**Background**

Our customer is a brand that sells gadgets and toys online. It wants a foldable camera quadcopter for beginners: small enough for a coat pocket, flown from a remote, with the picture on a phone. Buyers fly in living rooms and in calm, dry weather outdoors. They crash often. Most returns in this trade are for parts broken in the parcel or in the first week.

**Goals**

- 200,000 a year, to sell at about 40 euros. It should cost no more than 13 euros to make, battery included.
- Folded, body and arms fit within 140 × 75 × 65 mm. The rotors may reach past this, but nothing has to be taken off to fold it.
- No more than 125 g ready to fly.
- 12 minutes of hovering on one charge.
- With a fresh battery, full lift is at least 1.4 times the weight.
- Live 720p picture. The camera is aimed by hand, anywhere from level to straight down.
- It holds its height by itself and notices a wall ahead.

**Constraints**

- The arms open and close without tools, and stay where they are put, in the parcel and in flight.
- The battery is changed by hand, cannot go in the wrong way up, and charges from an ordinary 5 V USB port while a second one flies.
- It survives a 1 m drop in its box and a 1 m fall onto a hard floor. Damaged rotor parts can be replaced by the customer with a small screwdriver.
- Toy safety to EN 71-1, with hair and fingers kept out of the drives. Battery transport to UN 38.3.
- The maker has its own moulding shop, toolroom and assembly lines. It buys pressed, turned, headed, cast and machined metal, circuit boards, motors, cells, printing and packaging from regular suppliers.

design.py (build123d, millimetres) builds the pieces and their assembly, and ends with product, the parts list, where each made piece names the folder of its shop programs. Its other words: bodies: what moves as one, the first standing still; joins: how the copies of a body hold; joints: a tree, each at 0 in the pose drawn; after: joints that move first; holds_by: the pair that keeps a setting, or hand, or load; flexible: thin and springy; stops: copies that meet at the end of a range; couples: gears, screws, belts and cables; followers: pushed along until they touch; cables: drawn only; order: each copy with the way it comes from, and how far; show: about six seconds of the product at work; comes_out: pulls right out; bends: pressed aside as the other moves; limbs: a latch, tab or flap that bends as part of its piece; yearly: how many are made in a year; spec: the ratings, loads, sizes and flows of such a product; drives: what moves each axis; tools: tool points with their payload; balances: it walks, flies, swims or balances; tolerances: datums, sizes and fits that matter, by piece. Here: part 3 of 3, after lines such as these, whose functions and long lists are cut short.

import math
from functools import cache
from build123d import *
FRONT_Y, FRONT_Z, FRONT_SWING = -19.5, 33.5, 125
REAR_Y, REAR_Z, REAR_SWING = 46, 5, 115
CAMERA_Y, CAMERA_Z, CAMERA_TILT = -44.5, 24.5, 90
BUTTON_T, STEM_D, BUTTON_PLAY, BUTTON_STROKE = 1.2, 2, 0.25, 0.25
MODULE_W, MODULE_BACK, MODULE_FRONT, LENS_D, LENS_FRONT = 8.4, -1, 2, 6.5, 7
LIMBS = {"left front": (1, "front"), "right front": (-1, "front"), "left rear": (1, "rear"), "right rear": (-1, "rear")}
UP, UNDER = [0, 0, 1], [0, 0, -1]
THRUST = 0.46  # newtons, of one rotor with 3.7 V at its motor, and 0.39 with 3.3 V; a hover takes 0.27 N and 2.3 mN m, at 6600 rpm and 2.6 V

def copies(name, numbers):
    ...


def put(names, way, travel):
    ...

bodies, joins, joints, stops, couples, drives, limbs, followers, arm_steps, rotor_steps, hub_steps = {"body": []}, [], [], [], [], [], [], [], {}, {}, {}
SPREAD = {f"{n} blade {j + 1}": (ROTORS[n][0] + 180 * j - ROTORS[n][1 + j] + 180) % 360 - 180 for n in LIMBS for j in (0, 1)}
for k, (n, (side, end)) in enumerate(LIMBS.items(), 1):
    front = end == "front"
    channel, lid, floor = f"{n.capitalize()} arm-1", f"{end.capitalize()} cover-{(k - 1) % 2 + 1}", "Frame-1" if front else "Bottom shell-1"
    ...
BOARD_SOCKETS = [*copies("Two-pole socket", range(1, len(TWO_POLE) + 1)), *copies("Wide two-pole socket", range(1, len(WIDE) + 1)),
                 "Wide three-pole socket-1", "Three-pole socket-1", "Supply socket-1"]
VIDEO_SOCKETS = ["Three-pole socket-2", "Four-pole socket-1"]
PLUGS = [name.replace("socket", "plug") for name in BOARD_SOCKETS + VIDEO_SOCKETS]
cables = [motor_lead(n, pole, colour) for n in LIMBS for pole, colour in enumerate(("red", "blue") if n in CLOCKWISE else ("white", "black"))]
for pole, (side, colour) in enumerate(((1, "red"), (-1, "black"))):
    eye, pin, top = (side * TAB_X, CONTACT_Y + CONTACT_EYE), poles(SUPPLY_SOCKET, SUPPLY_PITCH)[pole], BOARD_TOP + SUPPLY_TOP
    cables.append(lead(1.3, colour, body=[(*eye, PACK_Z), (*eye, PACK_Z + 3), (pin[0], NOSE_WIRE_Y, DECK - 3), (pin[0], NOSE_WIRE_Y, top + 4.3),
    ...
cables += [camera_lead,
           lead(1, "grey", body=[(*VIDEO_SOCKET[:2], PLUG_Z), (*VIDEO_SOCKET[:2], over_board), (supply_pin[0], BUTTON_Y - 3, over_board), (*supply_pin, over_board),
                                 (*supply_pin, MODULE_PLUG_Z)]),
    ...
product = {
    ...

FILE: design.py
    # Rails: the cell gives 3.7 V, 3.9 A in a hover, 8 A at full throttle and 9.3 A at most, through the power socket (10 A), two contacts,
    # two wires of 0.5 mm2 and the supply plug (10 A) to the flight board. On every two-pole socket pin 1 is plus, and takes the red or white lead.
    # Motors, lights, receiver and video module each have a plug of their own pitch or pin count; like plugs have like pins.
    # The button latches a MOSFET that gives the switched rail (3.7 V, 0.4 A) to the video module, the lamps, the emitter and the logic rail's regulator (3.0 V, 60 mA).
    # Motors: from the cell through one shared high-side MOSFET (20 A, 7 milliohms), 1.9 A each at full power, by a plug (2.5 A), two wires of 0.13 mm2 and a low-side MOSFET (20 A) with a flyback diode (2 A).
    # A shunt under each MOSFET goes through an amplifier (1 V an ampere) to an analogue input: the controller holds each motor to 2.2 A,
    # and 0.3 s at that limit is a stall. No brakes or encoders.
    # Lamps: 10 mA each through a resistor and a shared MOSFET, by two wires and a wide plug.
    # Obstacles: a MOSFET pulses the emitter with 50 mA at 38 kHz, by two wires and a wide plug; the receiver in the nose has the logic rail and one input, by three cores and a wide plug.
    # Gyro, barometer and radio, with its wire aerial, are on the board. Charger: two wires to the cell's protection board.
    # Video module: switched rail and a serial line, by three cores; it feeds the camera by four cores and has a wire aerial.
    # Stop: on the remote's stop key, a stall, a lost link or the button the controller drops the gates, and pull-downs keep the motors off.
    # Without the controller: the shared MOSFET conducts only while the button's latch is on and a separate watchdog timer gets the controller's pulses.
    # A press on the button clears the latch, and 0.1 s without a pulse ends the timer's signal; either cuts the motors' supply.
    "cables": cables,
    "balances": True,  # it flies
    "tools": [{"on": "Camera-1", "at": [0, CAMERA_Y - LENS_FRONT, CAMERA_Z], "payload_kg": 0}],
    # Each propeller slides onto its shaft, turned so that the screw from the side finds the notch.
    # The frame first lies on its back: the rear arms drop into their sockets, their plugs and those of supply and emitter go through the deck,
    # and the bottom shell is screwed on. It is then turned over, and every plug is pushed in from above.
    # Cell, power socket and charger are wired together on the bench, and go into the case as one.
    "order": [
        *[step for n in LIMBS for step in (*rotor_steps[n], *arm_steps[n])],
        {"group": "camera unit", "steps": [{"put": ["Camera case-2"]}, put("Camera-1", [1, 0, 0], 12), put("Camera case-1", [1, 0, 0], 12),
                                           put("Friction ring-1", [1, 0, 0], 6), put("Friction ring-2", [-1, 0, 0], 6)]},
        {"group": "board unit", "steps": [{"put": ["Flight board-1"]}, put([*BOARD_SOCKETS, "Barometer-1"], UP, 7), put(["Switch-1", "Switch plunger-1"], UP, 6),
                                          put("Barometer foam-1", UP, 5)]},
        {"group": "video unit", "steps": [{"put": ["Video module-1"]}, put(VIDEO_SOCKETS, UP, 6)]},
        {"group": "belly unit", "steps": [{"put": ["Bottom shell-1"]}, put(copies("Battery contact", (1, 2)), UP, 20), put(copies("Short screw", (9, 10)), UP, 20)]},
        {"group": "top unit", "steps": [{"put": ["Top shell-1"]}, put("Button-1", UP, 14), put("Button ring-1", UNDER, 20)]},
        {"group": "battery module", "steps": [{"put": ["Battery case-1"]}, put(["Cell-1", "Power socket-1", "Socket clip-1", "Socket clip-2", "Charger-1"], UP, 12),
                                              put("Battery lid-1", UP, 8)]},
        {"put": ["Frame-1"]},
        put("@left rear arm unit", UNDER, 30), put("@right rear arm unit", UNDER, 30), put("Infrared emitter-1", UNDER, 10),
        put("@belly unit", UNDER, 35), put(copies("Body screw", (1, 2, 3)), UNDER, 35),
        put("@camera unit", UP, 25), put(["Obstacle sensor-1", "Lamp-1", "Lamp-2"], UP, 10),
        put("@video unit", UP, 18), put("@board unit", UP, 15), put(copies("Short screw", range(5, 9)), UP, 15),
        put("@left front arm unit", UP, 45), put("@right front arm unit", UP, 45), put(PLUGS, UP, 15),
        put("@top unit", UP, 25), put(copies("Body screw", (4, 5, 6)), UNDER, 48),
        put("@left front propeller", UP, 15), put("@right front propeller", UP, 15), hub_steps["left front"], hub_steps["right front"],
        put("@battery module", [0, 1, 0], 80)],
    "show": [{"move": {"left front fold": FRONT_SWING}, "seconds": 0.7}, {"move": {"right front fold": FRONT_SWING}, "seconds": 0.7},
             {"move": {"left rear fold": REAR_SWING, "right rear fold": REAR_SWING}, "seconds": 0.9}, {"move": {"button": BUTTON_STROKE}, "seconds": 0.2},
             {"move": {"button": 0}, "light": True, "seconds": 0.2}, {"move": {**SPREAD, **{f"{n} rotor": 180 for n in LIMBS}}, "seconds": 0.9},
             {"move": {"camera tilt": 60, **{f"{n} rotor": 2340 for n in LIMBS}}, "seconds": 3, "steady": True}],
    "spec": {"grams": 95, "volts": 3.7, "watts": 14, "run_hours": 0.2, "loads": [{"on": name, "newtons": THRUST, "way": UP} for name in copies("Hub", range(1, 5))]},
}
